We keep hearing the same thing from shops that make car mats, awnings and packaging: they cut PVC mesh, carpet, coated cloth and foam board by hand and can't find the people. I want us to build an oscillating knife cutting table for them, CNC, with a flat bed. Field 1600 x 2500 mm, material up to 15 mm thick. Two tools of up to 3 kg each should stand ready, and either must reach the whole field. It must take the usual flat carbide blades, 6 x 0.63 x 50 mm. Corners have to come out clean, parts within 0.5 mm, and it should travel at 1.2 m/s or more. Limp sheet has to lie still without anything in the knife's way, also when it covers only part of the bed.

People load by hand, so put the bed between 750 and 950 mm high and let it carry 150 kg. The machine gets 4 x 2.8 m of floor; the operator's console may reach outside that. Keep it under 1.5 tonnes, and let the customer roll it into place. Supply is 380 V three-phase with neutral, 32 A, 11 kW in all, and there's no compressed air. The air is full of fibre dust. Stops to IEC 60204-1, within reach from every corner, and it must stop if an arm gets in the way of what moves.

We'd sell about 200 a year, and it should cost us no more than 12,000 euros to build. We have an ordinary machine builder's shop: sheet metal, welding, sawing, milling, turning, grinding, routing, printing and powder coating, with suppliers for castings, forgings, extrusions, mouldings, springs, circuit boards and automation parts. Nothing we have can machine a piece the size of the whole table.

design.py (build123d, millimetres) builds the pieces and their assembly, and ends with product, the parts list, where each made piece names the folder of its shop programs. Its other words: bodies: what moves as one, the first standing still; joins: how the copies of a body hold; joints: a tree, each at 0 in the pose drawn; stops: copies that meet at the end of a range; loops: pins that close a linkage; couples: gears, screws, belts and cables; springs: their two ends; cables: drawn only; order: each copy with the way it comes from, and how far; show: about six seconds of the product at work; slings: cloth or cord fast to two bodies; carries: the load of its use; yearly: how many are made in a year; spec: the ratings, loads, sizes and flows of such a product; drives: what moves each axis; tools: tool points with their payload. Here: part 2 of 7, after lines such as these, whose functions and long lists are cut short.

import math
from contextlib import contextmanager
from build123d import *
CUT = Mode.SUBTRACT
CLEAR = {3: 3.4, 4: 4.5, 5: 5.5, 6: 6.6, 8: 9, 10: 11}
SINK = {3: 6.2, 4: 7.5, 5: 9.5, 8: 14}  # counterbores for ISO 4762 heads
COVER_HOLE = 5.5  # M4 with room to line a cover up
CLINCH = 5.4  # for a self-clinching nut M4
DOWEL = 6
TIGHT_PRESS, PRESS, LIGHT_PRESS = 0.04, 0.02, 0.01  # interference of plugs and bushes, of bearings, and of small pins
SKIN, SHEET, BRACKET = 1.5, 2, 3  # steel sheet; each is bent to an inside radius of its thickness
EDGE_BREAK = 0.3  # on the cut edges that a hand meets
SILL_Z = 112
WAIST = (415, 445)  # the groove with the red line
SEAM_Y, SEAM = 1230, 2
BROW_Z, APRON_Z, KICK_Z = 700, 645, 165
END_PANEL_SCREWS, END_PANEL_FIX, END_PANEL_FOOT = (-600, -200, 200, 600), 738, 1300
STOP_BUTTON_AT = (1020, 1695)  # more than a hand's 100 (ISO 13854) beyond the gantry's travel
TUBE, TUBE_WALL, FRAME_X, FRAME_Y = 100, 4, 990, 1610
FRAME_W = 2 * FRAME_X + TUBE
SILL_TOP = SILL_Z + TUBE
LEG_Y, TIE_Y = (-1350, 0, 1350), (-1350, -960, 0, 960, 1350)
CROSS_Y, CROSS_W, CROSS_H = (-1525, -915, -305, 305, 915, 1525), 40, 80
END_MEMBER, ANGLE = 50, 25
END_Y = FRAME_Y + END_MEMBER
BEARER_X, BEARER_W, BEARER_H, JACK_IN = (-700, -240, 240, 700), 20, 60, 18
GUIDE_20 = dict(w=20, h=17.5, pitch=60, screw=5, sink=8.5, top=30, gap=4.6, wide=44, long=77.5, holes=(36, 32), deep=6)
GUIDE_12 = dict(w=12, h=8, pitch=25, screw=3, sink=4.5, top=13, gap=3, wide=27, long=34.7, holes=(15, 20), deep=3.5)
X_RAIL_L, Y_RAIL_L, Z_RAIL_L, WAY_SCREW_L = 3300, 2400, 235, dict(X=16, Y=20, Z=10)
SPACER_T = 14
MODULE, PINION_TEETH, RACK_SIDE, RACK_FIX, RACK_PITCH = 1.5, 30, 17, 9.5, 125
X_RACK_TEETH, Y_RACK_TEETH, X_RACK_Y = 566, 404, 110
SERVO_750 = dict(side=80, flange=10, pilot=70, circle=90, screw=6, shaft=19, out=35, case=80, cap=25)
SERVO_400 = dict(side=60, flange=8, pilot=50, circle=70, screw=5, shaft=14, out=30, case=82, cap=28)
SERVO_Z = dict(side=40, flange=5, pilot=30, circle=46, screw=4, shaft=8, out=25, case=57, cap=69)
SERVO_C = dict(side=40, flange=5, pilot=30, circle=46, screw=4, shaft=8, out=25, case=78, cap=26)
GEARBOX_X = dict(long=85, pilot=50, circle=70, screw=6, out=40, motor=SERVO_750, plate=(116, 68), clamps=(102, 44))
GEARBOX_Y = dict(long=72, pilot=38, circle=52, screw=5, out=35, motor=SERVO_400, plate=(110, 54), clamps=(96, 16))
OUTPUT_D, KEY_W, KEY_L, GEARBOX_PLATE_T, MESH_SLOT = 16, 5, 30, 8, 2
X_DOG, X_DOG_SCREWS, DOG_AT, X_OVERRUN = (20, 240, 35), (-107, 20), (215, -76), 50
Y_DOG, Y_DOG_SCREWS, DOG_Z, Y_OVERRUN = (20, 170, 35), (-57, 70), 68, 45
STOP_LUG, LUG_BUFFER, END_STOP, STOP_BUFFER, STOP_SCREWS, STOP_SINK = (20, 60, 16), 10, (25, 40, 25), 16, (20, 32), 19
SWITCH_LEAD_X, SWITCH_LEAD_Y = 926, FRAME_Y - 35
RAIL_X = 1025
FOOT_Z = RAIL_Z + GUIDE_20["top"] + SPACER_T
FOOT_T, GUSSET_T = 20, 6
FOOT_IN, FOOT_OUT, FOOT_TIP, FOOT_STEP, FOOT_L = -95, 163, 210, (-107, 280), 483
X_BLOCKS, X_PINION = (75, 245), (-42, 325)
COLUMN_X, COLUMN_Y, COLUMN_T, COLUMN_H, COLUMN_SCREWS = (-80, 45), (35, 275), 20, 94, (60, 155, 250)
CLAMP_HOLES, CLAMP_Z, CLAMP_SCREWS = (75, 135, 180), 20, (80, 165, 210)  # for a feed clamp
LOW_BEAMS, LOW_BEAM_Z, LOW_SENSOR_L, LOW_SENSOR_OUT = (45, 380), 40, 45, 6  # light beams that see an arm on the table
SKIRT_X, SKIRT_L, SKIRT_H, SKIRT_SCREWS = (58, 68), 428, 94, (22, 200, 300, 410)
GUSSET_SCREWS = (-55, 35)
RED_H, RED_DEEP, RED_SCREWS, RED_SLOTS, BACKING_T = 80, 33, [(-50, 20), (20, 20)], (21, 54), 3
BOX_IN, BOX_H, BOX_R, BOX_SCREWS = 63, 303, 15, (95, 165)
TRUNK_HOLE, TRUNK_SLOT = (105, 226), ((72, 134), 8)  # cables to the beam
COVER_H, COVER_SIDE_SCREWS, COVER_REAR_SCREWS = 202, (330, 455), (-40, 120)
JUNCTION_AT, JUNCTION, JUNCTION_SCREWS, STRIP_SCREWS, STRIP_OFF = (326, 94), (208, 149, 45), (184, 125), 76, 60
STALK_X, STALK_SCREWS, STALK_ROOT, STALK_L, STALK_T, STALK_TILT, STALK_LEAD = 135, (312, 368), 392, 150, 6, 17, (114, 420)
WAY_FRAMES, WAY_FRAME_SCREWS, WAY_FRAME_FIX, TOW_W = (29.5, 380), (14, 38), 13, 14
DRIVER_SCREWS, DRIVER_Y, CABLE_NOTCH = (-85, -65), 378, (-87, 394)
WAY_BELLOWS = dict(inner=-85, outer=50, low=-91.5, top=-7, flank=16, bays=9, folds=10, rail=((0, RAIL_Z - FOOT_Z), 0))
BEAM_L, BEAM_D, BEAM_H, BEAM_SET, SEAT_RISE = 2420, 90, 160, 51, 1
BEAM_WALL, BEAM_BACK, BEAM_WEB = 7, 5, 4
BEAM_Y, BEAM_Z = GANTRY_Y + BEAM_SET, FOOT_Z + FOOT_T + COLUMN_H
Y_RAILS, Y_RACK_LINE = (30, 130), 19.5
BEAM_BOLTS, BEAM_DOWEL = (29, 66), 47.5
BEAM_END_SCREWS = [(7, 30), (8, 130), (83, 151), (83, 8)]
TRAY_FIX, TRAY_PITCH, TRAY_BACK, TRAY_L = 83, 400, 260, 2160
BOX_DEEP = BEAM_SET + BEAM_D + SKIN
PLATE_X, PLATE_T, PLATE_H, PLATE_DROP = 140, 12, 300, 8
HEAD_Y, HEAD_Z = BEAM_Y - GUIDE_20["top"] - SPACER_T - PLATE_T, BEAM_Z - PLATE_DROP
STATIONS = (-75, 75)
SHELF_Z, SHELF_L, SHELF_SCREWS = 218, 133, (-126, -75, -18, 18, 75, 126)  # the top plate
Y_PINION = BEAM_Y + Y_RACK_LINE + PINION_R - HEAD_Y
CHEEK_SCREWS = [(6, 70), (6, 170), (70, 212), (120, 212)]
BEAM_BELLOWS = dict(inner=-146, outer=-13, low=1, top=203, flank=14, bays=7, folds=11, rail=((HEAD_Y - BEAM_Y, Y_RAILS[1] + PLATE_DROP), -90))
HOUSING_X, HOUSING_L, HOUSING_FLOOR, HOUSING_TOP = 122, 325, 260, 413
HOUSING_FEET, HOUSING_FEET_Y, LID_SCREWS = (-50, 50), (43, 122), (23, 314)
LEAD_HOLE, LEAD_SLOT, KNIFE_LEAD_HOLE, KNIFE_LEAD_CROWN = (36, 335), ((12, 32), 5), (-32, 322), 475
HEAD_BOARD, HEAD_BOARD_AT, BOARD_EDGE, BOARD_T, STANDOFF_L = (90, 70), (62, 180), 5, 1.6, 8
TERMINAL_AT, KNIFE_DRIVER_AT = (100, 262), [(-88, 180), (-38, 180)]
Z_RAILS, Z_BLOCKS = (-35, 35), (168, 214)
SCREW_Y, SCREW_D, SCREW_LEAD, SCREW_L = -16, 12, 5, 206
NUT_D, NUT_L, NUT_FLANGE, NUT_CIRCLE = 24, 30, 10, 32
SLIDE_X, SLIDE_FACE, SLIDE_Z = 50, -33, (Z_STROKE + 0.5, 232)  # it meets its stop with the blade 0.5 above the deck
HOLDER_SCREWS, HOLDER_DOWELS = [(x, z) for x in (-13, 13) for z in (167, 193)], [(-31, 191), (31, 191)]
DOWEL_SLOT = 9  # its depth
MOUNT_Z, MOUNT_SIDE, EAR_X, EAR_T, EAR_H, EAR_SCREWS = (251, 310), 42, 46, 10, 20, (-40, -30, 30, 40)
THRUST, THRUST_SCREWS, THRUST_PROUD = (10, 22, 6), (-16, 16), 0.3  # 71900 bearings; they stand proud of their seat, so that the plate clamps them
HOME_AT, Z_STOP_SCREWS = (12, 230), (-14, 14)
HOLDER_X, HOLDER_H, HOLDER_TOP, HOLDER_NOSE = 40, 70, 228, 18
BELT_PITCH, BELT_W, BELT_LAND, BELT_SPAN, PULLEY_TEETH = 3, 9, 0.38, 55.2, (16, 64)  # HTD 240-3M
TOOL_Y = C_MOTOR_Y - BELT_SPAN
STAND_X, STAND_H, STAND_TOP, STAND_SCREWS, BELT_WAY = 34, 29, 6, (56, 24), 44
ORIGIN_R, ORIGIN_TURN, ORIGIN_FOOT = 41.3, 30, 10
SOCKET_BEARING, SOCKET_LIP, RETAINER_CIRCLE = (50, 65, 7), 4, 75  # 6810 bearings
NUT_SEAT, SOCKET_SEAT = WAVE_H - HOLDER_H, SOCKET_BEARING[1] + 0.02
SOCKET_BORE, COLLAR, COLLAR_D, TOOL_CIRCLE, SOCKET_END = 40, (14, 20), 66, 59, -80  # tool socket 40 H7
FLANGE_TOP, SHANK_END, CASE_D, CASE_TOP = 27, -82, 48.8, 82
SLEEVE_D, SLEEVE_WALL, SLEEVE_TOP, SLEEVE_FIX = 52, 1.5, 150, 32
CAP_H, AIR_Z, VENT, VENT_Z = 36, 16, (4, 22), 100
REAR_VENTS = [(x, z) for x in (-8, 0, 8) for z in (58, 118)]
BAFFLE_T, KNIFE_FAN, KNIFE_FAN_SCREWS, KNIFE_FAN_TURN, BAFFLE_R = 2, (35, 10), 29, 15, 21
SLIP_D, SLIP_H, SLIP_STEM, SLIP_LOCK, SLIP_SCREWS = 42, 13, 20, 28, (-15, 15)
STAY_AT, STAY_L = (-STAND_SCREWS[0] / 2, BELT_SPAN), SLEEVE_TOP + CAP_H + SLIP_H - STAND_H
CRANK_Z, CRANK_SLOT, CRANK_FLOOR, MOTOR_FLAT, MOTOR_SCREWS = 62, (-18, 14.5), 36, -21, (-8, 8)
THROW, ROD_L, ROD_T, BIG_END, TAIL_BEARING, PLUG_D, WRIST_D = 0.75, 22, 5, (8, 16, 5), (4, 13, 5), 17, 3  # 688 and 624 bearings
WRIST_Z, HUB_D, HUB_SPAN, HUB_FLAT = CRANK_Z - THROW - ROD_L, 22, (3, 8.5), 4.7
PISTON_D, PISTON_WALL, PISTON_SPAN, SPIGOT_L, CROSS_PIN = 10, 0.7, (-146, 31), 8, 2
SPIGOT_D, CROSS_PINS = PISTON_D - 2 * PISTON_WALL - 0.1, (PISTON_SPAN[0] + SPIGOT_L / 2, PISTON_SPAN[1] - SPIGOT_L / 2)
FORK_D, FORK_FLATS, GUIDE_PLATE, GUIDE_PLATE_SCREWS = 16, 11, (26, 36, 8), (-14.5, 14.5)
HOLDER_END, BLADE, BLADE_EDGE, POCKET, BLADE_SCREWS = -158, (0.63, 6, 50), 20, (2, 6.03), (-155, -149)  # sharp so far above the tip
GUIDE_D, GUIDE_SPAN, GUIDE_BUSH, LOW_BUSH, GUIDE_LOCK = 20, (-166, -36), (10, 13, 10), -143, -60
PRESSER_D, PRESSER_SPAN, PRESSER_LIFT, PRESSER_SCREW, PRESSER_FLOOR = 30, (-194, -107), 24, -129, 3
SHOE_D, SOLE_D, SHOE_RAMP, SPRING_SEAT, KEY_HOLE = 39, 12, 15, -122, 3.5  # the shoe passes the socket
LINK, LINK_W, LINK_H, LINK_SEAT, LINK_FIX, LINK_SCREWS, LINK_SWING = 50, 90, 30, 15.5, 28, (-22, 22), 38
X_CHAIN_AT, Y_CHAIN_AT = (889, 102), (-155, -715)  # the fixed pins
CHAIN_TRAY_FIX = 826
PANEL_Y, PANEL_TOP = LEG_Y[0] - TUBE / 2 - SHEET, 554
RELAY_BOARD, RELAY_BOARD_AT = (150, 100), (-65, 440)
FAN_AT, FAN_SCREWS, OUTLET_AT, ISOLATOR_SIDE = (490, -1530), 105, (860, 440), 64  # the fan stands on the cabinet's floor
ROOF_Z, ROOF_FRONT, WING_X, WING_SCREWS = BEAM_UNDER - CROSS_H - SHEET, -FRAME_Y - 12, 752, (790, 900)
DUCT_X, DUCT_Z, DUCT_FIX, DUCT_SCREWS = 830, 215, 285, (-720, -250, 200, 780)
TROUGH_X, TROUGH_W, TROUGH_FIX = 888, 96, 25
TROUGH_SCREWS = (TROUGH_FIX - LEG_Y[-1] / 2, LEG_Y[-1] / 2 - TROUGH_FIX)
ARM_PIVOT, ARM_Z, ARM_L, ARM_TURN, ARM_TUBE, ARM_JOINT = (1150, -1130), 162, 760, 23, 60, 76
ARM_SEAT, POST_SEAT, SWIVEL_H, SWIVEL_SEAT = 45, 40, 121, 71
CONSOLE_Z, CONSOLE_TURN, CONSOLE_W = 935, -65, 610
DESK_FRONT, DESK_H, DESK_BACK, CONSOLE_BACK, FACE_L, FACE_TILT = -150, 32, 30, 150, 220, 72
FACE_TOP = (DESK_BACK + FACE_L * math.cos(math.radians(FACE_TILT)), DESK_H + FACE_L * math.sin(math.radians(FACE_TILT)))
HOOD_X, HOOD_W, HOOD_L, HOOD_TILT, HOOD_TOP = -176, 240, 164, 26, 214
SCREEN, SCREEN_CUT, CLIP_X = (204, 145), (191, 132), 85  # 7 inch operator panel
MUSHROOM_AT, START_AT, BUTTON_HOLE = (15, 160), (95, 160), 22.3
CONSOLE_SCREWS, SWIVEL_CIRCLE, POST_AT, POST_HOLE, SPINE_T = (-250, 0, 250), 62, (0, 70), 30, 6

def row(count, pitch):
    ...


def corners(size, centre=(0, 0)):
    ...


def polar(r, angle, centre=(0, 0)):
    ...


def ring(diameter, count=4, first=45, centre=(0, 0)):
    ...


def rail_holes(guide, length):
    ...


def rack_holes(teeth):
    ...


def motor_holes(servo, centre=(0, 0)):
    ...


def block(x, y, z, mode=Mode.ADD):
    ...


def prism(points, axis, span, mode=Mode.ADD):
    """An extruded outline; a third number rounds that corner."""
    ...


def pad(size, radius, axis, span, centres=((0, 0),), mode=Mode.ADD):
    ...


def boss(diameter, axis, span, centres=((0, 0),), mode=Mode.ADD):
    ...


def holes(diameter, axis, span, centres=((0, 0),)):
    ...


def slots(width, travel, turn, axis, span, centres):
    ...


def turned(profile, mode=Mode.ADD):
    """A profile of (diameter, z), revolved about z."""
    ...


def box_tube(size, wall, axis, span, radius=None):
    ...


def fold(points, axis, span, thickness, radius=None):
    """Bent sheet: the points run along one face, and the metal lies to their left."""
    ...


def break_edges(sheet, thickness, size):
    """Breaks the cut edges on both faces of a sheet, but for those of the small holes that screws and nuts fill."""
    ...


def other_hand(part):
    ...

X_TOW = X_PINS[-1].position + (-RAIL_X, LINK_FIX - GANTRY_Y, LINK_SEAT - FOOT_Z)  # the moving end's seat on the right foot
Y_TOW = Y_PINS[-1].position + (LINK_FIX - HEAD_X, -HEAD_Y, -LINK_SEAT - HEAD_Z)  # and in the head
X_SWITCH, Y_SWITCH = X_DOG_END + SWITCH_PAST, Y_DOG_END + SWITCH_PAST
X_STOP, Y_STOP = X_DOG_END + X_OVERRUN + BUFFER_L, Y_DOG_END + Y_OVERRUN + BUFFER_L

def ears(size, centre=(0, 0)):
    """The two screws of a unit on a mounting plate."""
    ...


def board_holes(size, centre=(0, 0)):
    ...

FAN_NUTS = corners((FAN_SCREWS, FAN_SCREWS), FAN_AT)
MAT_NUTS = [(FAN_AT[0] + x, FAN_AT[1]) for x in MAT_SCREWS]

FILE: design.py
def make_cabinet_floor(edge_break=EDGE_BREAK):  # welded under the end member, the first tie and the sills
    thick, front, rear = (-SKIN, 0), -FRAME_Y - 11, LEG_Y[0] - TUBE / 2 + 10
    with BuildPart() as floor:
        pad((2 * FRAME_X - TUBE + 30, rear - front), 3, "Z", thick, [(0, (front + rear) / 2)])
        slots(8, 80, 0, "Z", thick, [(FAN_AT[0], FAN_AT[1] + y) for y in row(8, 11)])
        holes(CLINCH, "Z", thick, FAN_NUTS + MAT_NUTS)
        break_edges(floor, SKIN, edge_break)
    return floor.part


def make_cabinet_roof():  # welded under the first cross member and the end member
    with BuildPart() as roof:
        fold([(ROOF_FRONT, END_PANEL_FIX - TUBE / 2), (ROOF_FRONT, ROOF_Z), (PANEL_Y + SKIN, ROOF_Z)], "X", row(2, FRAME_W - 1), SHEET)
        holes(24, "Z", (ROOF_Z, ROOF_Z + SHEET), [(x, CROSS_Y[0]) for x in BEARER_X])  # the jacks' nuts
        holes(10, "Z", (ROOF_Z, ROOF_Z + SHEET), [(x, -SWITCH_LEAD_Y) for x in (-SWITCH_LEAD_X, SWITCH_LEAD_X)])
    return roof.part


def make_cabinet_side():  # welded on the sill, the leg and the long beam
    front, rear, rail = -END_Y, PANEL_Y + 20, WAIST[0] - SKIN
    notch = [(rear, rail - ANGLE - 0.5), (-FRAME_Y - 0.5, rail - ANGLE - 0.5), (-FRAME_Y - 0.5, rail + 0.5), (rear, rail + 0.5)]  # for the side rail
    with BuildPart() as side:
        prism([(front, SILL_TOP - 20), (rear, SILL_TOP - 20), *notch, (rear, BROW_Z), (front, BROW_Z)], "X", row(2, SKIN))
    return side.part


WING_FIX = [(x, z) for x in WING_SCREWS for z in row(2, END_PANEL_FIX - SILL_Z - TUBE / 2)]
WING_Z = END_PANEL_FIX - WING_FIX[1][1]


def make_cabinet_wing():  # closes the front beside the doorway; z from its middle
    with BuildPart() as wing:
        pad((FRAME_W / 2 + SKIN - WING_X, 2 * WING_FIX[1][1] + 20), 3, "Y", row(2, SHEET), [((FRAME_W / 2 + SKIN + WING_X) / 2, 0)])
        holes(COVER_HOLE, "Y", row(2, SHEET), WING_FIX)
        holes(10, "Y", row(2, SHEET), [(STOP_BUTTON_AT[0], 0)])
    return wing.part


def make_wiring_duct():
    with BuildPart() as duct:
        fold([(-150, 65), (-150, 0), (0, 0), (0, DUCT_FIX + 10 - DUCT_Z)], "X", (-DUCT_X, DUCT_X), SHEET)
        holes(COVER_HOLE, "Y", (-SHEET, 0), [(x, DUCT_FIX - DUCT_Z) for x in DUCT_SCREWS])
    return duct.part


def make_cable_trough():
    half = TROUGH_W / 2
    with BuildPart() as trough:
        fold([(-half, 34), (-half, 0), (half, 0), (half, 34)], "Y", row(2, LEG_Y[-1] - SEAM), SKIN)
        holes(COVER_HOLE, "Z", (0, SKIN), [(0, y) for y in TROUGH_SCREWS])
    return trough.part


def make_x_chain_tray():  # about the chain's fixed pin
    lip, edge = LINK_W / 2 + 4, CHAIN_TRAY_FIX - X_CHAIN_AT[0]
    along = [y - X_CHAIN_AT[1] for y in CROSS_Y[:4]]
    with BuildPart() as tray:
        fold([(edge - 10, 0), (lip, 0), (lip, 30)], "Y", (along[0] - 20, along[-1] + 20), SHEET)
        holes(COVER_HOLE, "Z", (0, SHEET), [(edge, y) for y in along])
        holes(CLINCH, "Z", (0, SHEET), [(x, LINK_FIX) for x in LINK_SCREWS])
    return tray.part


def bare_board(size):
    with BuildPart() as board:
        pad(size, 0, "Z", (0, BOARD_T))
        holes(3.2, "Z", (0, BOARD_T), board_holes(size))
    return board.part


def make_relay_board():
    return bare_board(RELAY_BOARD)


def make_head_board():
    return bare_board(HEAD_BOARD)


# ================================================================ console: z from its underside
FACE = Pos(0, DESK_BACK, DESK_H) * Rot(FACE_TILT, 0, 0)  # the leaning panel: y up its slope, z out of it
HOOD_APEX = polar(HOOD_L, 180 - HOOD_TILT)
HOOD_FOOT = (-HOOD_L / math.cos(math.radians(HOOD_TILT)), 0)
GLASS = Rot(-HOOD_TILT, 0, 0) * Pos(0, -HOOD_L / 2, SHEET)  # the screen's seat on the hood
BACK_SCREWS = [(x, z) for x in CONSOLE_SCREWS for z in (14, FACE_TOP[1] - 14)]


def make_console_arm():
    with BuildPart() as arm:
        box_tube((ARM_TUBE, ARM_TUBE), 3, "Z", (0, ARM_L - 2 * ARM_SEAT))
    return arm.part


def make_console_post():
    with BuildPart() as post:
        box_tube((ARM_TUBE, ARM_TUBE), 3, "Z", (0, CONSOLE_Z - SWIVEL_SEAT - ARM_Z - POST_SEAT))
    return post.part


def make_console_face(edge_break=EDGE_BREAK):
    side = [(CONSOLE_BACK, FACE_TOP[1] - 24), (CONSOLE_BACK, FACE_TOP[1]), FACE_TOP, (DESK_BACK, DESK_H), (DESK_FRONT, DESK_H), (DESK_FRONT, SHEET)]
    with BuildPart() as face:
        fold(side, "X", row(2, CONSOLE_W - 2 * SHEET), SHEET)
        with BuildSketch(Plane(FACE)):
            with Locations(MUSHROOM_AT, START_AT):
                Circle(BUTTON_HOLE / 2)
            with Locations((START_AT[0], START_AT[1] + BUTTON_HOLE / 2)):
                Rectangle(3.2, 3.6)  # notch for the button's key, IEC 60947-5-1
            with Locations((HOOD_X, 125)):
                RectangleRounded(HOOD_W - 16, 164, 5)
        extrude(amount=-SHEET, mode=CUT)
        holes(CLINCH, "Y", (CONSOLE_BACK - SHEET, CONSOLE_BACK), BACK_SCREWS[1::2])
        break_edges(face, SHEET, edge_break)
    return face.part


def make_console_floor(edge_break=EDGE_BREAK):
    with BuildPart() as floor:
        fold([(DESK_FRONT, 0), (CONSOLE_BACK, 0), (CONSOLE_BACK, 24)], "X", row(2, CONSOLE_W - 2 * SHEET), SHEET)
        holes(POST_HOLE, "Z", (0, SHEET), [POST_AT])
        holes(CLEAR[6], "Z", (0, SHEET), ring(SWIVEL_CIRCLE, centre=POST_AT))
        holes(CLINCH, "Y", (CONSOLE_BACK - SHEET, CONSOLE_BACK), BACK_SCREWS[::2])
        break_edges(floor, SHEET, edge_break)
    return floor.part


def make_console_spine():  # leads a leaning hand's weight into the swivel
    with BuildPart() as spine:
        pad((CONSOLE_W - 20, 130), 10, "Z", (0, SPINE_T))
        holes(POST_HOLE, "Z", (0, SPINE_T))
        holes(CLEAR[6], "Z", (0, SPINE_T), ring(SWIVEL_CIRCLE))
    return spine.part


def make_console_side(edge_break=EDGE_BREAK):
    r = 2 * SHEET
    with BuildPart() as side:
        outline = [(DESK_FRONT, 0), (CONSOLE_BACK, 0, r), (CONSOLE_BACK, FACE_TOP[1], r), (*FACE_TOP, r), (DESK_BACK, DESK_H, SHEET), (DESK_FRONT, DESK_H, r)]
        prism(outline, "X", row(2, SHEET))
        break_edges(side, SHEET, edge_break)
    return side.part


def make_console_back(edge_break=EDGE_BREAK):
    with BuildPart() as back:
        pad((CONSOLE_W - 10, FACE_TOP[1] - 10), 4, "Y", (0, SHEET), [(0, FACE_TOP[1] / 2)])
        holes(COVER_HOLE, "Y", (0, SHEET), BACK_SCREWS)
        break_edges(back, SHEET, edge_break)
    return back.part


def make_screen_hood():
    with BuildPart() as hood:
        fold([HOOD_FOOT, HOOD_APEX, (0, 0)], "X", row(2, HOOD_W), SHEET)
        with BuildSketch(Plane(GLASS)):
            RectangleRounded(*SCREEN_CUT, 1)
        extrude(amount=-SHEET, mode=CUT)
    return hood.part


def make_hood_cheek():
    with BuildPart() as cheek:
        prism([HOOD_FOOT, (0, 0), (*HOOD_APEX, SHEET)], "X", row(2, SHEET))
    return cheek.part


# ================================================================ gantry
X_BLOCK_SCREWS = [p for y in X_BLOCKS for p in corners(GUIDE_20["holes"][::-1], (0, y))]
Y_BLOCKS = [(x, z + PLATE_DROP) for x in STATIONS for z in Y_RAILS]
Y_BLOCK_SCREWS = [p for centre in Y_BLOCKS for p in corners(GUIDE_20["holes"], centre)]
Z_BLOCK_SCREWS = [p for x in Z_RAILS for z in Z_BLOCKS for p in corners(GUIDE_12["holes"][::-1], (x, z))]
BOX_MID = FOOT_T + (BOX_H - SKIN) / 2
BOX_FIX = [(x, z) for x in BOX_SCREWS for z in row(2, 72)]
FOOT_SINK, PLATE_SINK, SLIDE_SINK = 11, 6, -20  # where the counterbored heads seat


def make_right_foot_plate():
    thick = (0, FOOT_T)
    plan = [(FOOT_IN, GUSSET_T), (FOOT_TIP, GUSSET_T), (FOOT_TIP, BOX_DEEP, BOX_R), (FOOT_OUT, BOX_DEEP, 7), (FOOT_OUT, FOOT_L, 3), (CABLE_NOTCH[0], FOOT_L, 3),
            (*CABLE_NOTCH, 7), (FOOT_STEP[0], CABLE_NOTCH[1], 3), (*FOOT_STEP, 3), (FOOT_IN, FOOT_STEP[1], 7)]
    with BuildPart() as plate:
        prism(plan, "Z", thick)
        slots(SERVO_750["side"] + 2, MESH_SLOT, 0, "Z", thick, [X_PINION])
        slots(CLEAR[6], MESH_SLOT, 0, "Z", thick, corners(GEARBOX_X["clamps"], X_PINION))  # the slots set the mesh
        holes(4, "X", (FOOT_IN, FOOT_IN + 10), [(y, FOOT_T / 2) for y in CLAMP_SCREWS])
        sunk = X_BLOCK_SCREWS + [(sum(SKIRT_X) / 2, y) for y in SKIRT_SCREWS]
        holes(CLEAR[5], "Z", thick, sunk)
        holes(SINK[5], "Z", (FOOT_SINK, FOOT_T), sunk)
        columns = [(x, y) for x in COLUMN_X for y in COLUMN_SCREWS]
        holes(CLEAR[8], "Z", thick, columns)
        holes(SINK[8], "Z", (0, FOOT_T - FOOT_SINK), columns)
        holes(4, "Z", (FOOT_T - 12, FOOT_T), RED_SCREWS)
        holes(CLEAR[4], "Z", thick, [(x, DRIVER_Y) for x in DRIVER_SCREWS])
        holes(4, "Z", (0, 11), [(x, y + way * WAY_FRAME_FIX) for x in WAY_FRAME_SCREWS for y, way in zip(WAY_FRAMES, (1, -1))])
        holes(4, "Y", (GUSSET_T, GUSSET_T + 14), [(x, FOOT_T / 2) for x in GUSSET_SCREWS])
        holes(4, "Y", (FOOT_L - 12, FOOT_L), [(x, FOOT_T / 2) for x in COVER_REAR_SCREWS])
        holes(4, "X", (FOOT_STEP[0], FOOT_STEP[0] + 12), [(COVER_SIDE_SCREWS[0], FOOT_T / 2)])
        holes(4, "X", (FOOT_OUT - 12, FOOT_OUT), [(COVER_SIDE_SCREWS[1], FOOT_T / 2)])
    return plate.part


def make_left_foot_plate():
    return other_hand(make_right_foot_plate())


def make_block_spacer():
    with BuildPart() as spacer:
        pad((50, GUIDE_20["wide"]), 3, "Z", (0, SPACER_T))
        holes(CLEAR[5], "Z", (0, SPACER_T), corners(GUIDE_20["holes"]))
    return spacer.part


def gearbox_plate(gearbox):
    """Carries a gearbox under a foot or the carriage. With the pinion in its rack, it is slid into mesh and clamped from above."""
    thick = (-GEARBOX_PLATE_T, 0)
    with BuildPart() as plate:
        pad(gearbox["plate"], 6, "Z", thick)
        holes(gearbox["pilot"] + 0.4, "Z", thick)
        holes(CLEAR[gearbox["screw"]], "Z", thick, ring(gearbox["circle"]))
        holes(gearbox["screw"], "Z", thick, corners(gearbox["clamps"]))
    return plate.part


def make_x_gearbox_plate():
    return gearbox_plate(GEARBOX_X)


def make_y_gearbox_plate():
    return gearbox_plate(GEARBOX_Y)


def make_column():
    with BuildPart() as column:
        block(row(2, COLUMN_T), COLUMN_Y, (0, COLUMN_H))
        holes(8, "Z", (0, 19), [(0, y) for y in COLUMN_SCREWS])
        holes(8, "Z", (COLUMN_H - 19, COLUMN_H), [(0, BEAM_SET + y) for y in BEAM_BOLTS])
        holes(DOWEL, "Z", (COLUMN_H - 12, COLUMN_H), [(0, BEAM_SET + BEAM_DOWEL)])
        holes(CLEAR[8], "X", row(2, COLUMN_T), [(y, CLAMP_Z) for y in CLAMP_HOLES])
        holes(12.5, "X", row(2, COLUMN_T), [(LOW_BEAMS[0], LOW_BEAM_Z - FOOT_T)])
    return column.part


def make_foot_gusset(edge_break=EDGE_BREAK):
    outline = [(FOOT_IN, FOOT_T), (FOOT_IN, -2), (SKIRT_X[0], -2, 3), (SKIRT_X[0], -SKIRT_H), (SKIRT_X[1], -SKIRT_H), (SKIRT_X[1], -26, 25), (FOOT_TIP, 12), (FOOT_TIP, FOOT_T)]
    with BuildPart() as gusset:
        prism(outline, "Y", row(2, GUSSET_T))
        holes(CLEAR[4], "Y", row(2, GUSSET_T), [(x, FOOT_T / 2) for x in GUSSET_SCREWS])
        break_edges(gusset, GUSSET_T, edge_break)
    return gusset.part


def make_foot_skirt(edge_break=EDGE_BREAK):
    thick = row(2, SKIRT_X[1] - SKIRT_X[0])
    with BuildPart() as skirt:
        prism([(GUSSET_T, 0), (GUSSET_T, -SKIRT_H), (SKIRT_L, -SKIRT_H, 4), (SKIRT_L, 0)], "X", thick)
        break_edges(skirt, SKIRT_X[1] - SKIRT_X[0], edge_break)
        holes(5, "Z", (-13, 0), [(0, y) for y in SKIRT_SCREWS])
        holes(CLEAR[5], "X", thick, [(DOG_AT[0] + y, DOG_AT[1]) for y in X_DOG_SCREWS])
    return skirt.part


def stop_dog(size, screws):
    with BuildPart() as dog:
        block(row(2, size[0]), row(2, size[1]), (0, size[2]))
        holes(5, "Z", (0, 11), [(0, y) for y in screws])
    return dog.part


def make_stop_dog():
    return stop_dog(X_DOG, X_DOG_SCREWS)


def make_carriage_dog():
    return stop_dog(Y_DOG, Y_DOG_SCREWS)


def make_right_way_frame():  # tows a bellows
    b = WAY_BELLOWS
    under, leg, inner = b["top"] - TOW_W, b["outer"] - TOW_W, DRIVER_SCREWS[1] + 12  # it passes the chain driver
    outline = [(inner, b["top"]), (inner, under), (leg, under), (leg, b["low"] - 1), (b["outer"] + 1, b["low"] - 1), (b["outer"] + 1, -8), (1, -8), (1, b["top"])]
    with BuildPart() as frame:
        prism(outline, "Y", row(2, BRACKET))
        fold([(WAY_FRAME_FIX + 6, 0), (-BRACKET / 2, 0), (-BRACKET / 2, under)], "X", (4, b["outer"] + 1), BRACKET)
        holes(CLEAR[4], "Z", (-BRACKET, 0), [(x, WAY_FRAME_FIX) for x in WAY_FRAME_SCREWS])
    return frame.part


def make_left_way_frame():
    return other_hand(make_right_way_frame())


def make_chain_driver():
    web = FOOT_IN - SHEET
    with BuildPart() as driver:
        fold([(X_TOW.X - 34, X_TOW.Z), (web + SHEET, X_TOW.Z), (web + SHEET, -SHEET), (DRIVER_SCREWS[1] + 10, -SHEET)], "Y", (DRIVER_Y - 16, DRIVER_Y + 10), SHEET)
        holes(CLINCH, "Z", (-SHEET, 0), [(x, DRIVER_Y) for x in DRIVER_SCREWS])
        holes(CLINCH, "Z", (X_TOW.Z, X_TOW.Z + SHEET), [(X_TOW.X + x, X_TOW.Y) for x in LINK_SCREWS])
    return driver.part


def make_right_red_cover():
    with BuildPart() as cover:
        fold([(FOOT_IN, RED_DEEP), (FOOT_IN, 0), (FOOT_IN + 8, 0)], "Z", (0, RED_H), SKIN)
        block((FOOT_IN + 8, FOOT_IN + 10), (0, SKIN), (4, RED_H))  # over the bend relief
        fold([(0, RED_H), (0, 0), (RED_DEEP - 3, 0)], "X", (FOOT_IN + 10, BOX_IN - 1), SKIN)
        pad((124, 16), 2, "Y", (0, SKIN), [(-5, z) for z in RED_SLOTS], CUT)
        holes(COVER_HOLE, "Z", (0, SKIN), RED_SCREWS)
    return cover.part


def make_left_red_cover():
    return other_hand(make_right_red_cover())


def make_slot_backing():
    with BuildPart() as backing:
        pad((132, 66), 2, "Y", (0, BACKING_T))
    return backing.part


def make_end_box(edge_break=EDGE_BREAK):
    with BuildPart() as box:
        plan = [(BOX_IN, 0), (FOOT_TIP, 0), (FOOT_TIP, BOX_DEEP), (BOX_IN, BOX_DEEP)]
        fold(plan, "Z", row(2, BOX_H - SKIN), SKIN, BOX_R - SKIN)
        holes(COVER_HOLE, "Y", (BOX_DEEP - SKIN, BOX_DEEP), BOX_FIX)
        break_edges(box, SKIN, edge_break)
    return box.part


def make_end_box_lid():
    with BuildPart() as lid:
        prism([(BOX_IN, 0), (FOOT_TIP, 0, BOX_R), (FOOT_TIP, BOX_DEEP, BOX_R), (BOX_IN, BOX_DEEP)], "Z", row(2, SKIN))
    return lid.part


def make_right_motor_cover(edge_break=EDGE_BREAK):
    inner, outer, front, top = FOOT_STEP[0] - SHEET, FOOT_OUT + SHEET, BOX_DEEP + 8, (COVER_H - SHEET, COVER_H)
    with BuildPart() as cover:
        fold([(outer, 0), (outer, COVER_H), (inner, COVER_H), (inner, 0)], "Y", (front, FOOT_L - 0.5), SHEET)
        block((inner, FOOT_STEP[0]), (front, FOOT_STEP[1]), (0, FOOT_T + COLUMN_H), CUT)  # the column stays in view
        block((inner, outer), (FOOT_L - 4, FOOT_L), (COVER_H - 6, COVER_H), CUT)  # corner reliefs
        fold([(FOOT_L + SHEET, 0), (FOOT_L + SHEET, COVER_H), (FOOT_L - 20, COVER_H)], "X", (inner + 6, outer - 6), SHEET)
        block((inner, outer), (FOOT_L, FOOT_L + SHEET), (0, COVER_H - 6))
        pad(*TRUNK_SLOT, "Z", top, [TRUNK_HOLE], CUT)
        holes(CLINCH, "Z", top, [(STALK_X, y) for y in STALK_SCREWS])
        holes(10, "Z", top, [STALK_LEAD])
        holes(12.5, "X", (inner, FOOT_STEP[0]), [(LOW_BEAMS[1], LOW_BEAM_Z)])
        holes(COVER_HOLE, "Y", (FOOT_L, FOOT_L + SHEET), [(x, FOOT_T / 2) for x in COVER_REAR_SCREWS])
        holes(COVER_HOLE, "X", (inner, FOOT_STEP[0]), [(COVER_SIDE_SCREWS[0], FOOT_T / 2)])
        holes(COVER_HOLE, "X", (FOOT_OUT, outer), [(COVER_SIDE_SCREWS[1], FOOT_T / 2)] + corners(JUNCTION_SCREWS, JUNCTION_AT))
        holes(COVER_HOLE, "X", (FOOT_OUT, outer), [(JUNCTION_AT[0] + STRIP_OFF, JUNCTION_AT[1] + v) for v in row(2, STRIP_SCREWS)])
        holes(60, "X", (FOOT_OUT, outer), [JUNCTION_AT])
        break_edges(cover, SHEET, edge_break)
    return cover.part


def make_left_motor_cover(edge_break=EDGE_BREAK):
    return other_hand(make_right_motor_cover(edge_break))


def make_junction_box():
    x, y, deep = JUNCTION[0] / 2, JUNCTION[1] / 2, JUNCTION[2] + SKIN
    with BuildPart() as box:
        fold([(-x, deep), (-x, 0), (x, 0), (x, deep)], "Y", (4 - y, y - 4), SKIN)
        fold([(-y, deep), (-y, 0), (y, 0), (y, deep)], "X", (4 - x, x - 4), SKIN)
        pad((SKIN, 2 * y - 3.6), 0, "Z", (4, deep), [(u, 0) for u in row(2, 2 * x - SKIN)])  # the walls close up above the reliefs
        pad((2 * x - 3.6, SKIN), 0, "Z", (4, deep), [(0, v) for v in row(2, 2 * y - SKIN)])
        holes(COVER_HOLE, "Z", (0, SKIN), corners(JUNCTION_SCREWS) + [(STRIP_OFF, v) for v in row(2, STRIP_SCREWS)])
        holes(60, "Z", (0, SKIN))
        holes(22, "X", (-x, SKIN - x), [(0, deep / 2)])
    return box.part


def make_junction_lid():
    with BuildPart() as lid:
        pad(JUNCTION[:2], 3, "Z", (0, SHEET))
        holes(COVER_HOLE, "Z", (0, SHEET), corners(JUNCTION_SCREWS))
    return lid.part


STALK_END = Rot(STALK_TILT, 0, 0) * Pos(0, STALK_L - 18, STALK_T)  # the light barrier's seat


def make_sensor_stalk():
    with BuildPart() as stalk:
        fold([(STALK_SCREWS[0] - STALK_ROOT - 10, 0), (0, 0), polar(STALK_L, STALK_TILT)], "X", row(2, 22), STALK_T)
        holes(CLEAR[4], "Z", (0, STALK_T), [(0, y - STALK_ROOT) for y in STALK_SCREWS])
        with BuildSketch(Plane(STALK_END)):
            with GridLocations(1, 20, 1, 2):
                Circle(CLEAR[4] / 2)
        extrude(amount=-STALK_T, mode=CUT)
    return stalk.part


def make_beam_profile(stock=0):
    """The beam as extruded, with so much stock on its seats."""
    top, back, span = BEAM_H - SEAT_RISE, BEAM_D - BEAM_BACK, row(2, BEAM_L)
    wall, low, high = SEAT_RISE + BEAM_WALL, (BEAM_H - BEAM_WEB) / 2, (BEAM_H + BEAM_WEB) / 2
    with BuildPart() as beam:
        block(span, (SEAT_RISE, BEAM_D), (0, top))
        for z in Y_RAILS:
            block(span, (-stock, SEAT_RISE), (z - 12, z + 12))
        block(span, (SEAT_RISE, Y_RACK_LINE + 3), (top, BEAM_H + stock))
        prism([(13, BEAM_WALL), (76, BEAM_WALL), (76, 15), (back, 18), (back, low), (wall, low), (wall, 47), (13, 42)], "X", span, CUT)
        prism([(wall, high), (back, high), (back, 140), (76, 143), (76, top - BEAM_WALL), (16, top - BEAM_WALL), (16, 118), (wall, 110)], "X", span, CUT)
    return beam.part


def make_beam():
    top = BEAM_H - SEAT_RISE
    bolts = [(side * (RAIL_X + x), y) for side in (-1, 1) for x in COLUMN_X for y in BEAM_BOLTS]
    with BuildPart() as beam:
        add(make_beam_profile())
        holes(5, "Y", (0, 17), [(x, z) for x in rail_holes(GUIDE_20, Y_RAIL_L) for z in Y_RAILS])
        holes(5, "Y", (0, SEAT_RISE + BEAM_WALL), [(side * (Y_STOP + v), DOG_Z) for side in (-1, 1) for v in STOP_SCREWS])
        holes(8, "Y", (0, SEAT_RISE + BEAM_WALL), [(x, DOG_Z) for x in (-Y_SWITCH, Y_SWITCH)])  # M8 x 1
        holes(10, "Y", (BEAM_D - BEAM_BACK, BEAM_D), [(x, DOG_Z) for x in (-Y_SWITCH, Y_SWITCH)])
        holes(5, "Z", (BEAM_H - 15, BEAM_H), [(x, Y_RACK_LINE - RACK_FIX) for x in rack_holes(Y_RACK_TEETH)])
        holes(4, "Z", (top - 12, top), [(x, TRAY_FIX) for x in row(6, TRAY_PITCH)])
        holes(CLEAR[8], "Z", (0, BEAM_WALL), bolts)
        holes(SINK[8] + 1, "Z", (BEAM_WALL, BEAM_H), bolts)
        holes(DOWEL, "Z", (0, BEAM_WALL), [(side * (RAIL_X + COLUMN_X[0]), BEAM_DOWEL) for side in (-1, 1)])
        holes(4, "Y", (BEAM_D - BEAM_BACK, BEAM_D), [(side * (RAIL_X + x), FOOT_Z + BOX_MID + z - BEAM_Z) for side in (-1, 1) for x, z in BOX_FIX])
        for side in (-1, 1):
            holes(5, "X", (side * BEAM_L / 2, side * (BEAM_L / 2 - 13)), BEAM_END_SCREWS)
    return beam.part


def make_beam_end_plate():
    b, y = BEAM_BELLOWS, HEAD_Y - BEAM_Y
    with BuildPart() as plate:
        block(row(2, BRACKET), (y - b["outer"], BEAM_D - 0.5), (b["low"] - PLATE_DROP, b["top"] - PLATE_DROP))
        holes(CLEAR[5], "X", row(2, BRACKET), BEAM_END_SCREWS)
    return plate.part


TRAY_NUTS = [(Y_CHAIN_AT[0] + LINK_FIX, Y_CHAIN_AT[1] - BEAM_Y + y) for y in LINK_SCREWS]


def make_y_chain_tray(edge_break=EDGE_BREAK):
    with BuildPart() as tray:
        fold([(TRAY_FIX - 10, 0), (TRAY_BACK, 0), (TRAY_BACK, 28)], "X", row(2, TRAY_L), SHEET)
        holes(COVER_HOLE, "Z", (0, SHEET), [(x, TRAY_FIX) for x in row(6, TRAY_PITCH)])
        holes(CLINCH, "Z", (0, SHEET), TRAY_NUTS)
        break_edges(tray, SHEET, edge_break)
    return tray.part


def make_end_stop():
    with BuildPart() as stop:
        block(row(2, END_STOP[0]), (0, END_STOP[1]), (0, END_STOP[2]))
        holes(CLEAR[5], "Z", (0, END_STOP[2]), [(0, y) for y in STOP_SCREWS])
        holes(SINK[5], "Z", (STOP_SINK, END_STOP[2]), [(0, y) for y in STOP_SCREWS])
        holes(4, "Y", (0, 12), [(0, STOP_BUFFER)])
    return stop.part


# ================================================================ carriage
def make_carriage_plate():
    thick = (0, PLATE_T)
    sunk = Y_BLOCK_SCREWS + [(x, SHELF_Z - PLATE_T / 2) for x in SHELF_SCREWS] + [(x, DOG_Z + PLATE_DROP) for x in Y_DOG_SCREWS]
    with BuildPart() as plate:
        pad((2 * PLATE_X, PLATE_H), 3, "Y", thick, [(0, PLATE_H / 2)])
        pad((MOUNT_SIDE + 10, 2 * (PLATE_H - MOUNT_Z[0] + 7)), 7, "Y", thick, [(x, PLATE_H) for x in STATIONS], CUT)
        holes(CLEAR[5], "Y", thick, sunk)
        holes(SINK[5], "Y", (0, PLATE_SINK), sunk)
        holes(3, "Y", thick, [(s + x, Z_RAIL_L / 2 + z) for s in STATIONS for x in Z_RAILS for z in rail_holes(GUIDE_12, Z_RAIL_L)])
        holes(4, "Y", thick, [(s + x, MOUNT_Z[0] + EAR_H / 2) for s in STATIONS for x in EAR_SCREWS])
        holes(8, "Y", thick, [(s + HOME_AT[0], HOME_AT[1]) for s in STATIONS])  # M8 x 1
        holes(4, "Z", (0, 11), [(s + x, PLATE_T / 2) for s in STATIONS for x in Z_STOP_SCREWS])
        for side in (-1, 1):
            holes(4, "X", (side * PLATE_X, side * (PLATE_X - 11)), CHEEK_SCREWS[:2])
    return plate.part

def make_top_plate():
    thick = (SHELF_Z - PLATE_T, SHELF_Z)
    with BuildPart() as plate:
        block((-PLATE_X, PLATE_X), (PLATE_T, SHELF_L), thick)
        slots(SERVO_400["side"] + 2, 2 * (SHELF_L - Y_PINION) + MESH_SLOT, 90, "Z", thick, [(0, SHELF_L)])
        slots(CLEAR[5], MESH_SLOT, 90, "Z", thick, corners(GEARBOX_Y["clamps"], (0, Y_PINION)))  # the slots set the mesh
        holes(4, "Z", thick, [(x, y) for x in HOUSING_FEET for y in HOUSING_FEET_Y])
        holes(5, "Y", (PLATE_T, PLATE_T + 14), [(x, sum(thick) / 2) for x in SHELF_SCREWS])
        holes(4, "Y", (SHELF_L - 12, SHELF_L), [(x, sum(thick) / 2) for x in STATIONS])
        for side in (-1, 1):
            holes(4, "X", (side * PLATE_X, side * (PLATE_X - 11)), CHEEK_SCREWS[2:])
    return plate.part


def make_carriage_cheek():  # tows a bellows
    b = BEAM_BELLOWS
    inner, under = TOW_W - b["outer"], b["top"] - TOW_W
    outline = [(0, 0), (inner, 0), (inner, under), (-b["inner"], under), (-b["inner"], b["top"] + 2), (SHELF_L, SHELF_Z), (0, SHELF_Z)]
    with BuildPart() as cheek:
        prism(outline, "X", row(2, BRACKET))
        holes(CLEAR[4], "X", row(2, BRACKET), CHEEK_SCREWS)
    return cheek.part


def make_pinion_guard():
    with BuildPart() as guard:
        pad((2 * PLATE_X - 1, 44), 3, "Y", (0, SHEET), [(0, -22)])
        holes(CLEAR[4], "Y", (0, SHEET), [(x, -PLATE_T / 2) for x in STATIONS])
    return guard.part


def make_z_stop():  # keeps the slide on its rails
    with BuildPart() as stop:
        pad((60, PLATE_T + 6), 2, "Z", (-BRACKET, 0), [(0, PLATE_T / 2 - 3)])
        holes(CLEAR[4], "Z", (-BRACKET, 0), [(x, PLATE_T / 2) for x in Z_STOP_SCREWS])
    return stop.part


def make_housing_side(edge_break=EDGE_BREAK):
    r = 2 * SHEET
    outline = [(PLATE_T, SHELF_Z), (SHELF_L, SHELF_Z), (SHELF_L, HOUSING_FLOOR, SHEET), (HOUSING_L, HOUSING_FLOOR, r), (HOUSING_L, HOUSING_TOP, r), (PLATE_T, HOUSING_TOP, r)]
    with BuildPart() as side:
        prism(outline, "X", row(2, SHEET))
        break_edges(side, SHEET, edge_break)
    return side.part


def make_housing_chain_side(edge_break=EDGE_BREAK):
    with BuildPart() as side:
        add(make_housing_side(edge_break=0))
        pad((LINK_W + 12, LINK_H + 20), 3, "X", row(2, SHEET), [(Y_TOW.Y, round(Y_TOW.Z + LINK_SEAT))], CUT)
        break_edges(side, SHEET, edge_break)
    return side.part


def make_housing_front():
    wall = (PLATE_T, PLATE_T + SHEET)
    with BuildPart() as front:
        fold([(LID_SCREWS[0] + 9, HOUSING_TOP), (PLATE_T, HOUSING_TOP), (PLATE_T, SHELF_Z), (HOUSING_FEET_Y[0] + 9, SHELF_Z)], "X", row(2, 2 * (HOUSING_X - SHEET)), SHEET)
        pad((26, 66), 5, "Y", wall, [(x, 370) for x in STATIONS], CUT)  # the Z motors' plugs
        pad(*LEAD_SLOT, "Y", wall, [(x + LEAD_HOLE[0], LEAD_HOLE[1]) for x in STATIONS], CUT)
        holes(10, "Y", wall, [(x + HOME_AT[0], HOME_AT[1]) for x in STATIONS])
        holes(16.3, "Y", wall, [(x + KNIFE_LEAD_HOLE[0], KNIFE_LEAD_HOLE[1]) for x in STATIONS])
        holes(COVER_HOLE, "Z", (SHELF_Z, SHELF_Z + SHEET), [(x, HOUSING_FEET_Y[0]) for x in HOUSING_FEET])
        holes(CLINCH, "Z", (HOUSING_TOP - SHEET, HOUSING_TOP), [(x, LID_SCREWS[0]) for x in STATIONS])
    return front.part


TERMINAL, KNIFE_DRIVER = (30, 60, 50), (36, 56, 18)
FLOOR_SCREWS = ears(TERMINAL, TERMINAL_AT) + [p for at in KNIFE_DRIVER_AT for p in ears(KNIFE_DRIVER, at)]


def make_housing_back():
    floor = (HOUSING_FLOOR, HOUSING_FLOOR + SHEET)
    side = [(HOUSING_FEET_Y[1] - 9, SHELF_Z), (SHELF_L, SHELF_Z), (SHELF_L, HOUSING_FLOOR), (HOUSING_L, HOUSING_FLOOR), (HOUSING_L, HOUSING_TOP), (LID_SCREWS[1] - 7, HOUSING_TOP)]
    with BuildPart() as back:
        fold(side, "X", row(2, 2 * (HOUSING_X - SHEET)), SHEET)
        block(row(2, SERVO_400["side"] + 12), (Y_PINION, SHELF_L), (SHELF_Z, SHELF_Z + 6), CUT)  # clears the gearbox
        holes(COVER_HOLE, "Z", (SHELF_Z, SHELF_Z + SHEET), [(x, HOUSING_FEET_Y[1]) for x in HOUSING_FEET])
        holes(CLINCH, "Z", (HOUSING_TOP - SHEET, HOUSING_TOP), [(x, LID_SCREWS[1]) for x in STATIONS])
        holes(CLINCH, "Z", floor, FLOOR_SCREWS)
        holes(4.2, "Z", floor, board_holes(HEAD_BOARD, HEAD_BOARD_AT))
    return back.part


def make_chain_shelf():
    back = HOUSING_L - SHEET - Y_TOW.Y
    with BuildPart() as shelf:
        fold([(back, -30), (back, 0), (-34, 0)], "X", (-12, 18), SHEET)
        holes(CLINCH, "Z", (-SHEET, 0), [(0, y) for y in LINK_SCREWS])
    return shelf.part


def make_housing_lid(edge_break=EDGE_BREAK):
    with BuildPart() as lid:
        pad((2 * HOUSING_X, HOUSING_L - PLATE_T), 3, "Z", (0, SHEET), [(0, (HOUSING_L + PLATE_T) / 2)])
        holes(COVER_HOLE, "Z", (0, SHEET), [(x, y) for x in STATIONS for y in LID_SCREWS])
        break_edges(lid, SHEET, edge_break)
    return lid.part


# ================================================================ Z slide and C socket
def make_z_mount():  # about the ball screw, z from its underside
    high, half, face = MOUNT_Z[1] - MOUNT_Z[0], MOUNT_SIDE / 2, -SCREW_Y
    ear = [(half, -half, 3), (half, face - EAR_T, 4.5), (EAR_X, face - EAR_T), (EAR_X, face), (half, face, 4.5), (half, half)]
    with BuildPart() as mount:
        prism(ear + [(-p[0], *p[1:]) for p in ear[::-1]], "Z", (0, EAR_H))
        prism([(half, -half, 3), (half, half), (-half, half), (-half, -half, 3)], "Z", (EAR_H, high))
        holes(THRUST[1], "Z", (0, 2 * THRUST[2] - THRUST_PROUD))
        holes(THRUST[1] - 3, "Z", (0, high))
        holes(SERVO_Z["pilot"] + 0.2, "Z", (2 * THRUST[2] + 3, high))
        holes(21, "X", (-half, half), [(0, 34)])  # window to the coupling
        holes(4, "Z", (high - 11, high), motor_holes(SERVO_Z))
        holes(3, "Z", (0, 9), [(x, 0) for x in THRUST_SCREWS])
        holes(CLEAR[4], "Y", (face - EAR_T, face), [(x, EAR_H / 2) for x in EAR_SCREWS])
    return mount.part


def make_thrust_plate():
    with BuildPart() as plate:
        pad((MOUNT_SIDE, MOUNT_SIDE), 3, "Z", (-BRACKET, 0))
        holes(THRUST[1] - 3, "Z", (-BRACKET, 0))
        holes(CLEAR[3], "Z", (-BRACKET, 0), [(x, 0) for x in THRUST_SCREWS])
    return plate.part


def make_z_slide():
    seat, spine = -GUIDE_12["top"], 20
    with BuildPart() as slide:
        block((-SLIDE_X, SLIDE_X), (SLIDE_FACE, seat), SLIDE_Z)
        block((-spine, spine), (seat, -1), SLIDE_Z)
        holes(SCREW_D + 2, "Z", SLIDE_Z, [(0, SCREW_Y)])
        holes(NUT_D + 0.5, "Z", (SLIDE_Z[1] - NUT_L - 1, SLIDE_Z[1]), [(0, SCREW_Y)])
        holes(4, "Z", (SLIDE_Z[1] - 14, SLIDE_Z[1]), ring(NUT_CIRCLE, centre=(0, SCREW_Y)))
        holes(CLEAR[3], "Y", (SLIDE_FACE, seat), Z_BLOCK_SCREWS)
        holes(SINK[3], "Y", (SLIDE_FACE, SLIDE_SINK), Z_BLOCK_SCREWS)
        holes(CLEAR[5], "Y", (SLIDE_FACE, 0), HOLDER_SCREWS)
        holes(SINK[5], "Y", (seat, 0), HOLDER_SCREWS)
        holes(DOWEL, "Y", (SLIDE_FACE, seat), HOLDER_DOWELS[:1])
        slots(DOWEL, 2, 0, "Y", (SLIDE_FACE, SLIDE_FACE + DOWEL_SLOT), HOLDER_DOWELS[1:])  # the second dowel only stops the block from turning
    return slide.part


def nose(back):
    """The socket block's plan, about the tool's axis."""
    flat = HOLDER_X - HOLDER_NOSE
    return [(-HOLDER_X, back), (-HOLDER_X, -flat, 6), (-flat, -HOLDER_X, 6), (flat, -HOLDER_X, 6), (HOLDER_X, -flat, 6), (HOLDER_X, back)]


def make_socket_block():
    back = SLIDE_FACE - TOOL_Y
    with BuildPart() as holder:
        prism(nose(back), "Z", (-HOLDER_H, 0))
        holes(SOCKET_SEAT, "Z", (-HOLDER_H, -SOCKET_LIP))
        holes(SOCKET_BEARING[1] - 4, "Z", (-SOCKET_LIP, 0))
        holes(3, "Z", (-HOLDER_H, 8 - HOLDER_H), ring(RETAINER_CIRCLE))
        holes(5, "Z", (-15, 0), corners(STAND_SCREWS, (0, BELT_SPAN)))
        holes(3, "Z", (-8, 0), [polar(ORIGIN_FOOT, ORIGIN_TURN + 90, polar(ORIGIN_R, ORIGIN_TURN))])
        holes(5, "Y", (back - 14, back), [(x, z - HOLDER_TOP) for x, z in HOLDER_SCREWS])
        holes(DOWEL, "Y", (back - 10, back), [(x, z - HOLDER_TOP) for x, z in HOLDER_DOWELS])
    return holder.part


def make_bearing_retainer():
    with BuildPart() as plate:
        prism(nose(HOLDER_X), "Z", (-BRACKET, 0))
        holes(SOCKET_BEARING[1] - 4, "Z", (-BRACKET, 0))
        holes(CLEAR[3], "Z", (-BRACKET, 0), ring(RETAINER_CIRCLE))
    return plate.part


def make_inner_spacer():  # the lock nut clamps through it, and not through the balls
    bore, outer, long = SOCKET_BEARING[0] + 0.2, SOCKET_BEARING[0] + 4.5, -NUT_SEAT - SOCKET_LIP - 2 * SOCKET_BEARING[2]
    with BuildPart() as spacer:
        turned([(bore, 0), (outer - 0.6, 0), (outer, 0.3), (outer, long - 0.3), (outer - 0.6, long), (bore, long)])
    return spacer.part


def make_motor_stand():
    with BuildPart() as stand:
        pad((2 * STAND_X, SERVO_C["side"]), 2, "Z", (0, STAND_H))
        block(row(2, BELT_WAY), (-STAND_X, STAND_X), (0, STAND_H - STAND_TOP), CUT)
        holes(SERVO_C["pilot"] + 0.2, "Z", (0, STAND_H))
        holes(4, "Z", (0, STAND_H), [(y, -x) for x, y in motor_holes(SERVO_C)])
        holes(CLEAR[6], "Z", (0, STAND_H), corners(STAND_SCREWS))  # wide for M5: the stand slides to tension the belt
        holes(5, "Z", (0, STAND_H), [(STAY_AT[0], 0)])
    return stand.part


def make_torque_arm():  # keeps the slip ring's case from turning with the knife
    turn = math.degrees(math.atan2(STAY_AT[1], STAY_AT[0]))
    with BuildPart() as arm:
        with BuildSketch():
            Circle(SLIP_D / 2)
            with Locations(Vector(*STAY_AT) / 2):
                SlotCenterToCenter(math.hypot(*STAY_AT), 14, rotation=turn)
        extrude(amount=SHEET)
        holes(CLEAR[3], "Z", (0, SHEET), [(x, 0) for x in SLIP_SCREWS])
        slots(CLEAR[5], 2, turn, "Z", (0, SHEET), [STAY_AT])
    return arm.part


FLAG = Rot(0, 0, ORIGIN_TURN) * Pos(COLLAR_D / 2, 0, sum(COLLAR) / 2) * Rot(0, 90, 0)  # the screw head that the origin sensor sees


def make_tool_socket():
    seat, bore = SOCKET_BEARING[0], SOCKET_BORE
    relief = [(seat, NUT_SEAT - 2), (seat - 2.4, NUT_SEAT - 2), (seat - 2.4, NUT_SEAT + 1), (seat + PRESS, NUT_SEAT + 1)]  # ends the M50 x 1.5 thread
    with BuildPart() as socket:
        turned([(bore, SOCKET_END), (seat - 2, SOCKET_END), (seat, SOCKET_END + 1), *relief, (seat + PRESS, COLLAR[0]), (COLLAR_D, COLLAR[0]),
                (COLLAR_D, COLLAR[1]), (bore + 1.6, COLLAR[1]), (bore, COLLAR[1] - 0.8)])
        holes(3, "Z", COLLAR, ring(TOOL_CIRCLE, 3, 0))
        holes(4, "Z", COLLAR, ring(TOOL_CIRCLE, 1, 180))  # the pin that keys the tool
        with BuildSketch(Plane(FLAG)):
            Circle(3 / 2)
        extrude(amount=-7, mode=CUT)
    return socket.part


# ================================================================ oscillating knife
BAFFLE_SCREWS = [polar(BAFFLE_R, KNIFE_FAN_TURN + turn) for turn in (-10, 10)]
KNIFE_FAN_FIX = ring(KNIFE_FAN_SCREWS * math.sqrt(2), 2, KNIFE_FAN_TURN + 45)
LEAD_NOTCH = polar(BAFFLE_R, KNIFE_FAN_TURN + 90)


def make_knife_body():
    shank = SOCKET_BORE - 0.03
    with BuildPart() as body:
        turned([(GUIDE_D + 1, SHANK_END), (shank - 2, SHANK_END), (shank, SHANK_END + 1), (shank, COLLAR[1]), (COLLAR_D, COLLAR[1]), (COLLAR_D, FLANGE_TOP - 0.5),
                (COLLAR_D - 1, FLANGE_TOP), (CASE_D, FLANGE_TOP), (CASE_D, CASE_TOP - 1), (CASE_D - 2, CASE_TOP), (FORK_D + 1, CASE_TOP), (FORK_D + 1, GUIDE_SPAN[1]),
                (GUIDE_D, GUIDE_SPAN[1]), (GUIDE_D, SHANK_END + 0.5)])
        block(CRANK_SLOT, row(2, CASE_D), (CRANK_FLOOR, CASE_TOP), CUT)
        block((-CASE_D, MOTOR_FLAT), row(2, CASE_D), (CRANK_Z - 14, CASE_TOP), CUT)
        holes(CLEAR[3], "X", (MOTOR_FLAT, 0), [(0, CRANK_Z + z) for z in MOTOR_SCREWS])
        holes(PLUG_D, "X", (0, CASE_D), [(0, CRANK_Z)])
        holes(4, "X", (0, SOCKET_BORE), [(0, GUIDE_LOCK)])
        for side in (-1, 1):
            holes(3, "Y", (side * (CASE_D / 2 - 6), side * CASE_D), [(0, SLEEVE_FIX)])
        holes(3, "Z", (CRANK_FLOOR - 10, CRANK_FLOOR), [(0, y) for y in GUIDE_PLATE_SCREWS])
        holes(3, "Z", (CASE_TOP - 8, CASE_TOP), BAFFLE_SCREWS)
        holes(CLEAR[3], "Z", (COLLAR[1], FLANGE_TOP), ring(TOOL_CIRCLE, 3, 0))
        holes(4.2, "Z", (COLLAR[1], FLANGE_TOP), ring(TOOL_CIRCLE, 1, 180))
    return body.part


def make_knife_sleeve():
    long = SLEEVE_TOP - FLANGE_TOP
    with BuildPart() as sleeve:
        boss(SLEEVE_D, "Z", (0, long))
        holes(SLEEVE_D - 2 * SLEEVE_WALL, "Z", (0, long))
        holes(CLEAR[3], "Y", row(2, SLEEVE_D), [(0, SLEEVE_FIX - FLANGE_TOP), (0, long - SLEEVE_FIX + FLANGE_TOP)])
        slots(*VENT, 90, "Y", (-SLEEVE_D, 0), [(0, VENT_Z - FLANGE_TOP)])
        slots(*VENT, 90, "Y", (0, SLEEVE_D), [(x, z - FLANGE_TOP) for x, z in REAR_VENTS])  # air enters above the fan, and leaves beside the motor
    return sleeve.part


def make_baffle():  # carries the fan, and parts its inlet from its outlet
    thick = (0, BAFFLE_T)
    with BuildPart() as baffle:
        boss(CASE_D - 0.4, "Z", thick)
        holes(KNIFE_FAN[0] - 3, "Z", thick)
        slots(5, 6, KNIFE_FAN_TURN + 90, "Z", thick, [polar(3, KNIFE_FAN_TURN + 90, LEAD_NOTCH)])
        holes(CLEAR[3], "Z", thick, BAFFLE_SCREWS)
        holes(3, "Z", thick, KNIFE_FAN_FIX)
    return baffle.part


def make_knife_cap():  # z from the sleeve's top
    fix = FLANGE_TOP - SLEEVE_FIX
    with BuildPart() as cap:
        turned([(SLIP_STEM, 2 * fix), (CASE_D - 1, 2 * fix), (CASE_D, 2 * fix + 0.5), (CASE_D, 0), (SLEEVE_D, 0), (SLEEVE_D, CAP_H - 2), (SLEEVE_D - 4, CAP_H),
                (SLIP_STEM, CAP_H)])
        holes(5, "Y", (-SLEEVE_D, 0), [(0, AIR_Z)])  # for blowing the dust out at a service
        holes(4, "X", (0, SLEEVE_D), [(0, SLIP_LOCK)])
        for side in (-1, 1):
            holes(3, "Y", (side * 16, side * CASE_D), [(0, fix)])
    return cap.part


def make_guide_tube():
    (low, high), outer, bore = GUIDE_SPAN, GUIDE_D - 0.04, GUIDE_BUSH[1]
    with BuildPart() as tube:
        turned([(bore, low), (outer - 1, low), (outer, low + 0.5), (outer, high - 0.5), (outer - 1, high), (bore, high)])
        holes(3, "X", (0, GUIDE_D), [(0, PRESSER_SCREW)])
        holes(KEY_HOLE, "X", (0, GUIDE_D), [(0, z) for z in BLADE_SCREWS])
    return tube.part


def make_guide_plate():  # takes the blade's steering torque from the piston head's flats
    thick = (0, GUIDE_PLATE[2])
    with BuildPart() as plate:
        pad(GUIDE_PLATE[:2], 3, "Z", thick)
        pad((FORK_D + 4, FORK_FLATS), 3, "Z", thick, mode=CUT)
        holes(CLEAR[3], "Z", thick, [(0, y) for y in GUIDE_PLATE_SCREWS])
    return plate.part


def make_piston():
    with BuildPart() as piston:
        boss(PISTON_D - 0.06, "Z", PISTON_SPAN)  # hard anodising adds 0.03
        holes(PISTON_D - 2 * PISTON_WALL, "Z", PISTON_SPAN)
        holes(CROSS_PIN - LIGHT_PRESS, "X", row(2, PISTON_D), [(0, z) for z in CROSS_PINS])
    return piston.part


def make_piston_head():
    seat, top, wide = PISTON_SPAN[1], CRANK_FLOOR + GUIDE_PLATE[2], row(2, FORK_D)
    end = seat - SPIGOT_L
    with BuildPart() as head:
        turned([(0, end), (SPIGOT_D - 0.6, end), (SPIGOT_D, end + 0.3), (SPIGOT_D, seat), (FORK_D, seat), (FORK_D, top), (0, top)])
        block(wide, row(2, FORK_FLATS - 0.07), (end, top), Mode.INTERSECT)  # hard anodising adds 0.03
        block(row(2, ROD_T + 0.4), wide, (top - 10, top), CUT)  # fork for the rod
        holes(WRIST_D - PRESS, "X", wide, [(0, WRIST_Z)])
        holes(CROSS_PIN - LIGHT_PRESS, "X", wide, [(0, CROSS_PINS[1])])
    return head.part
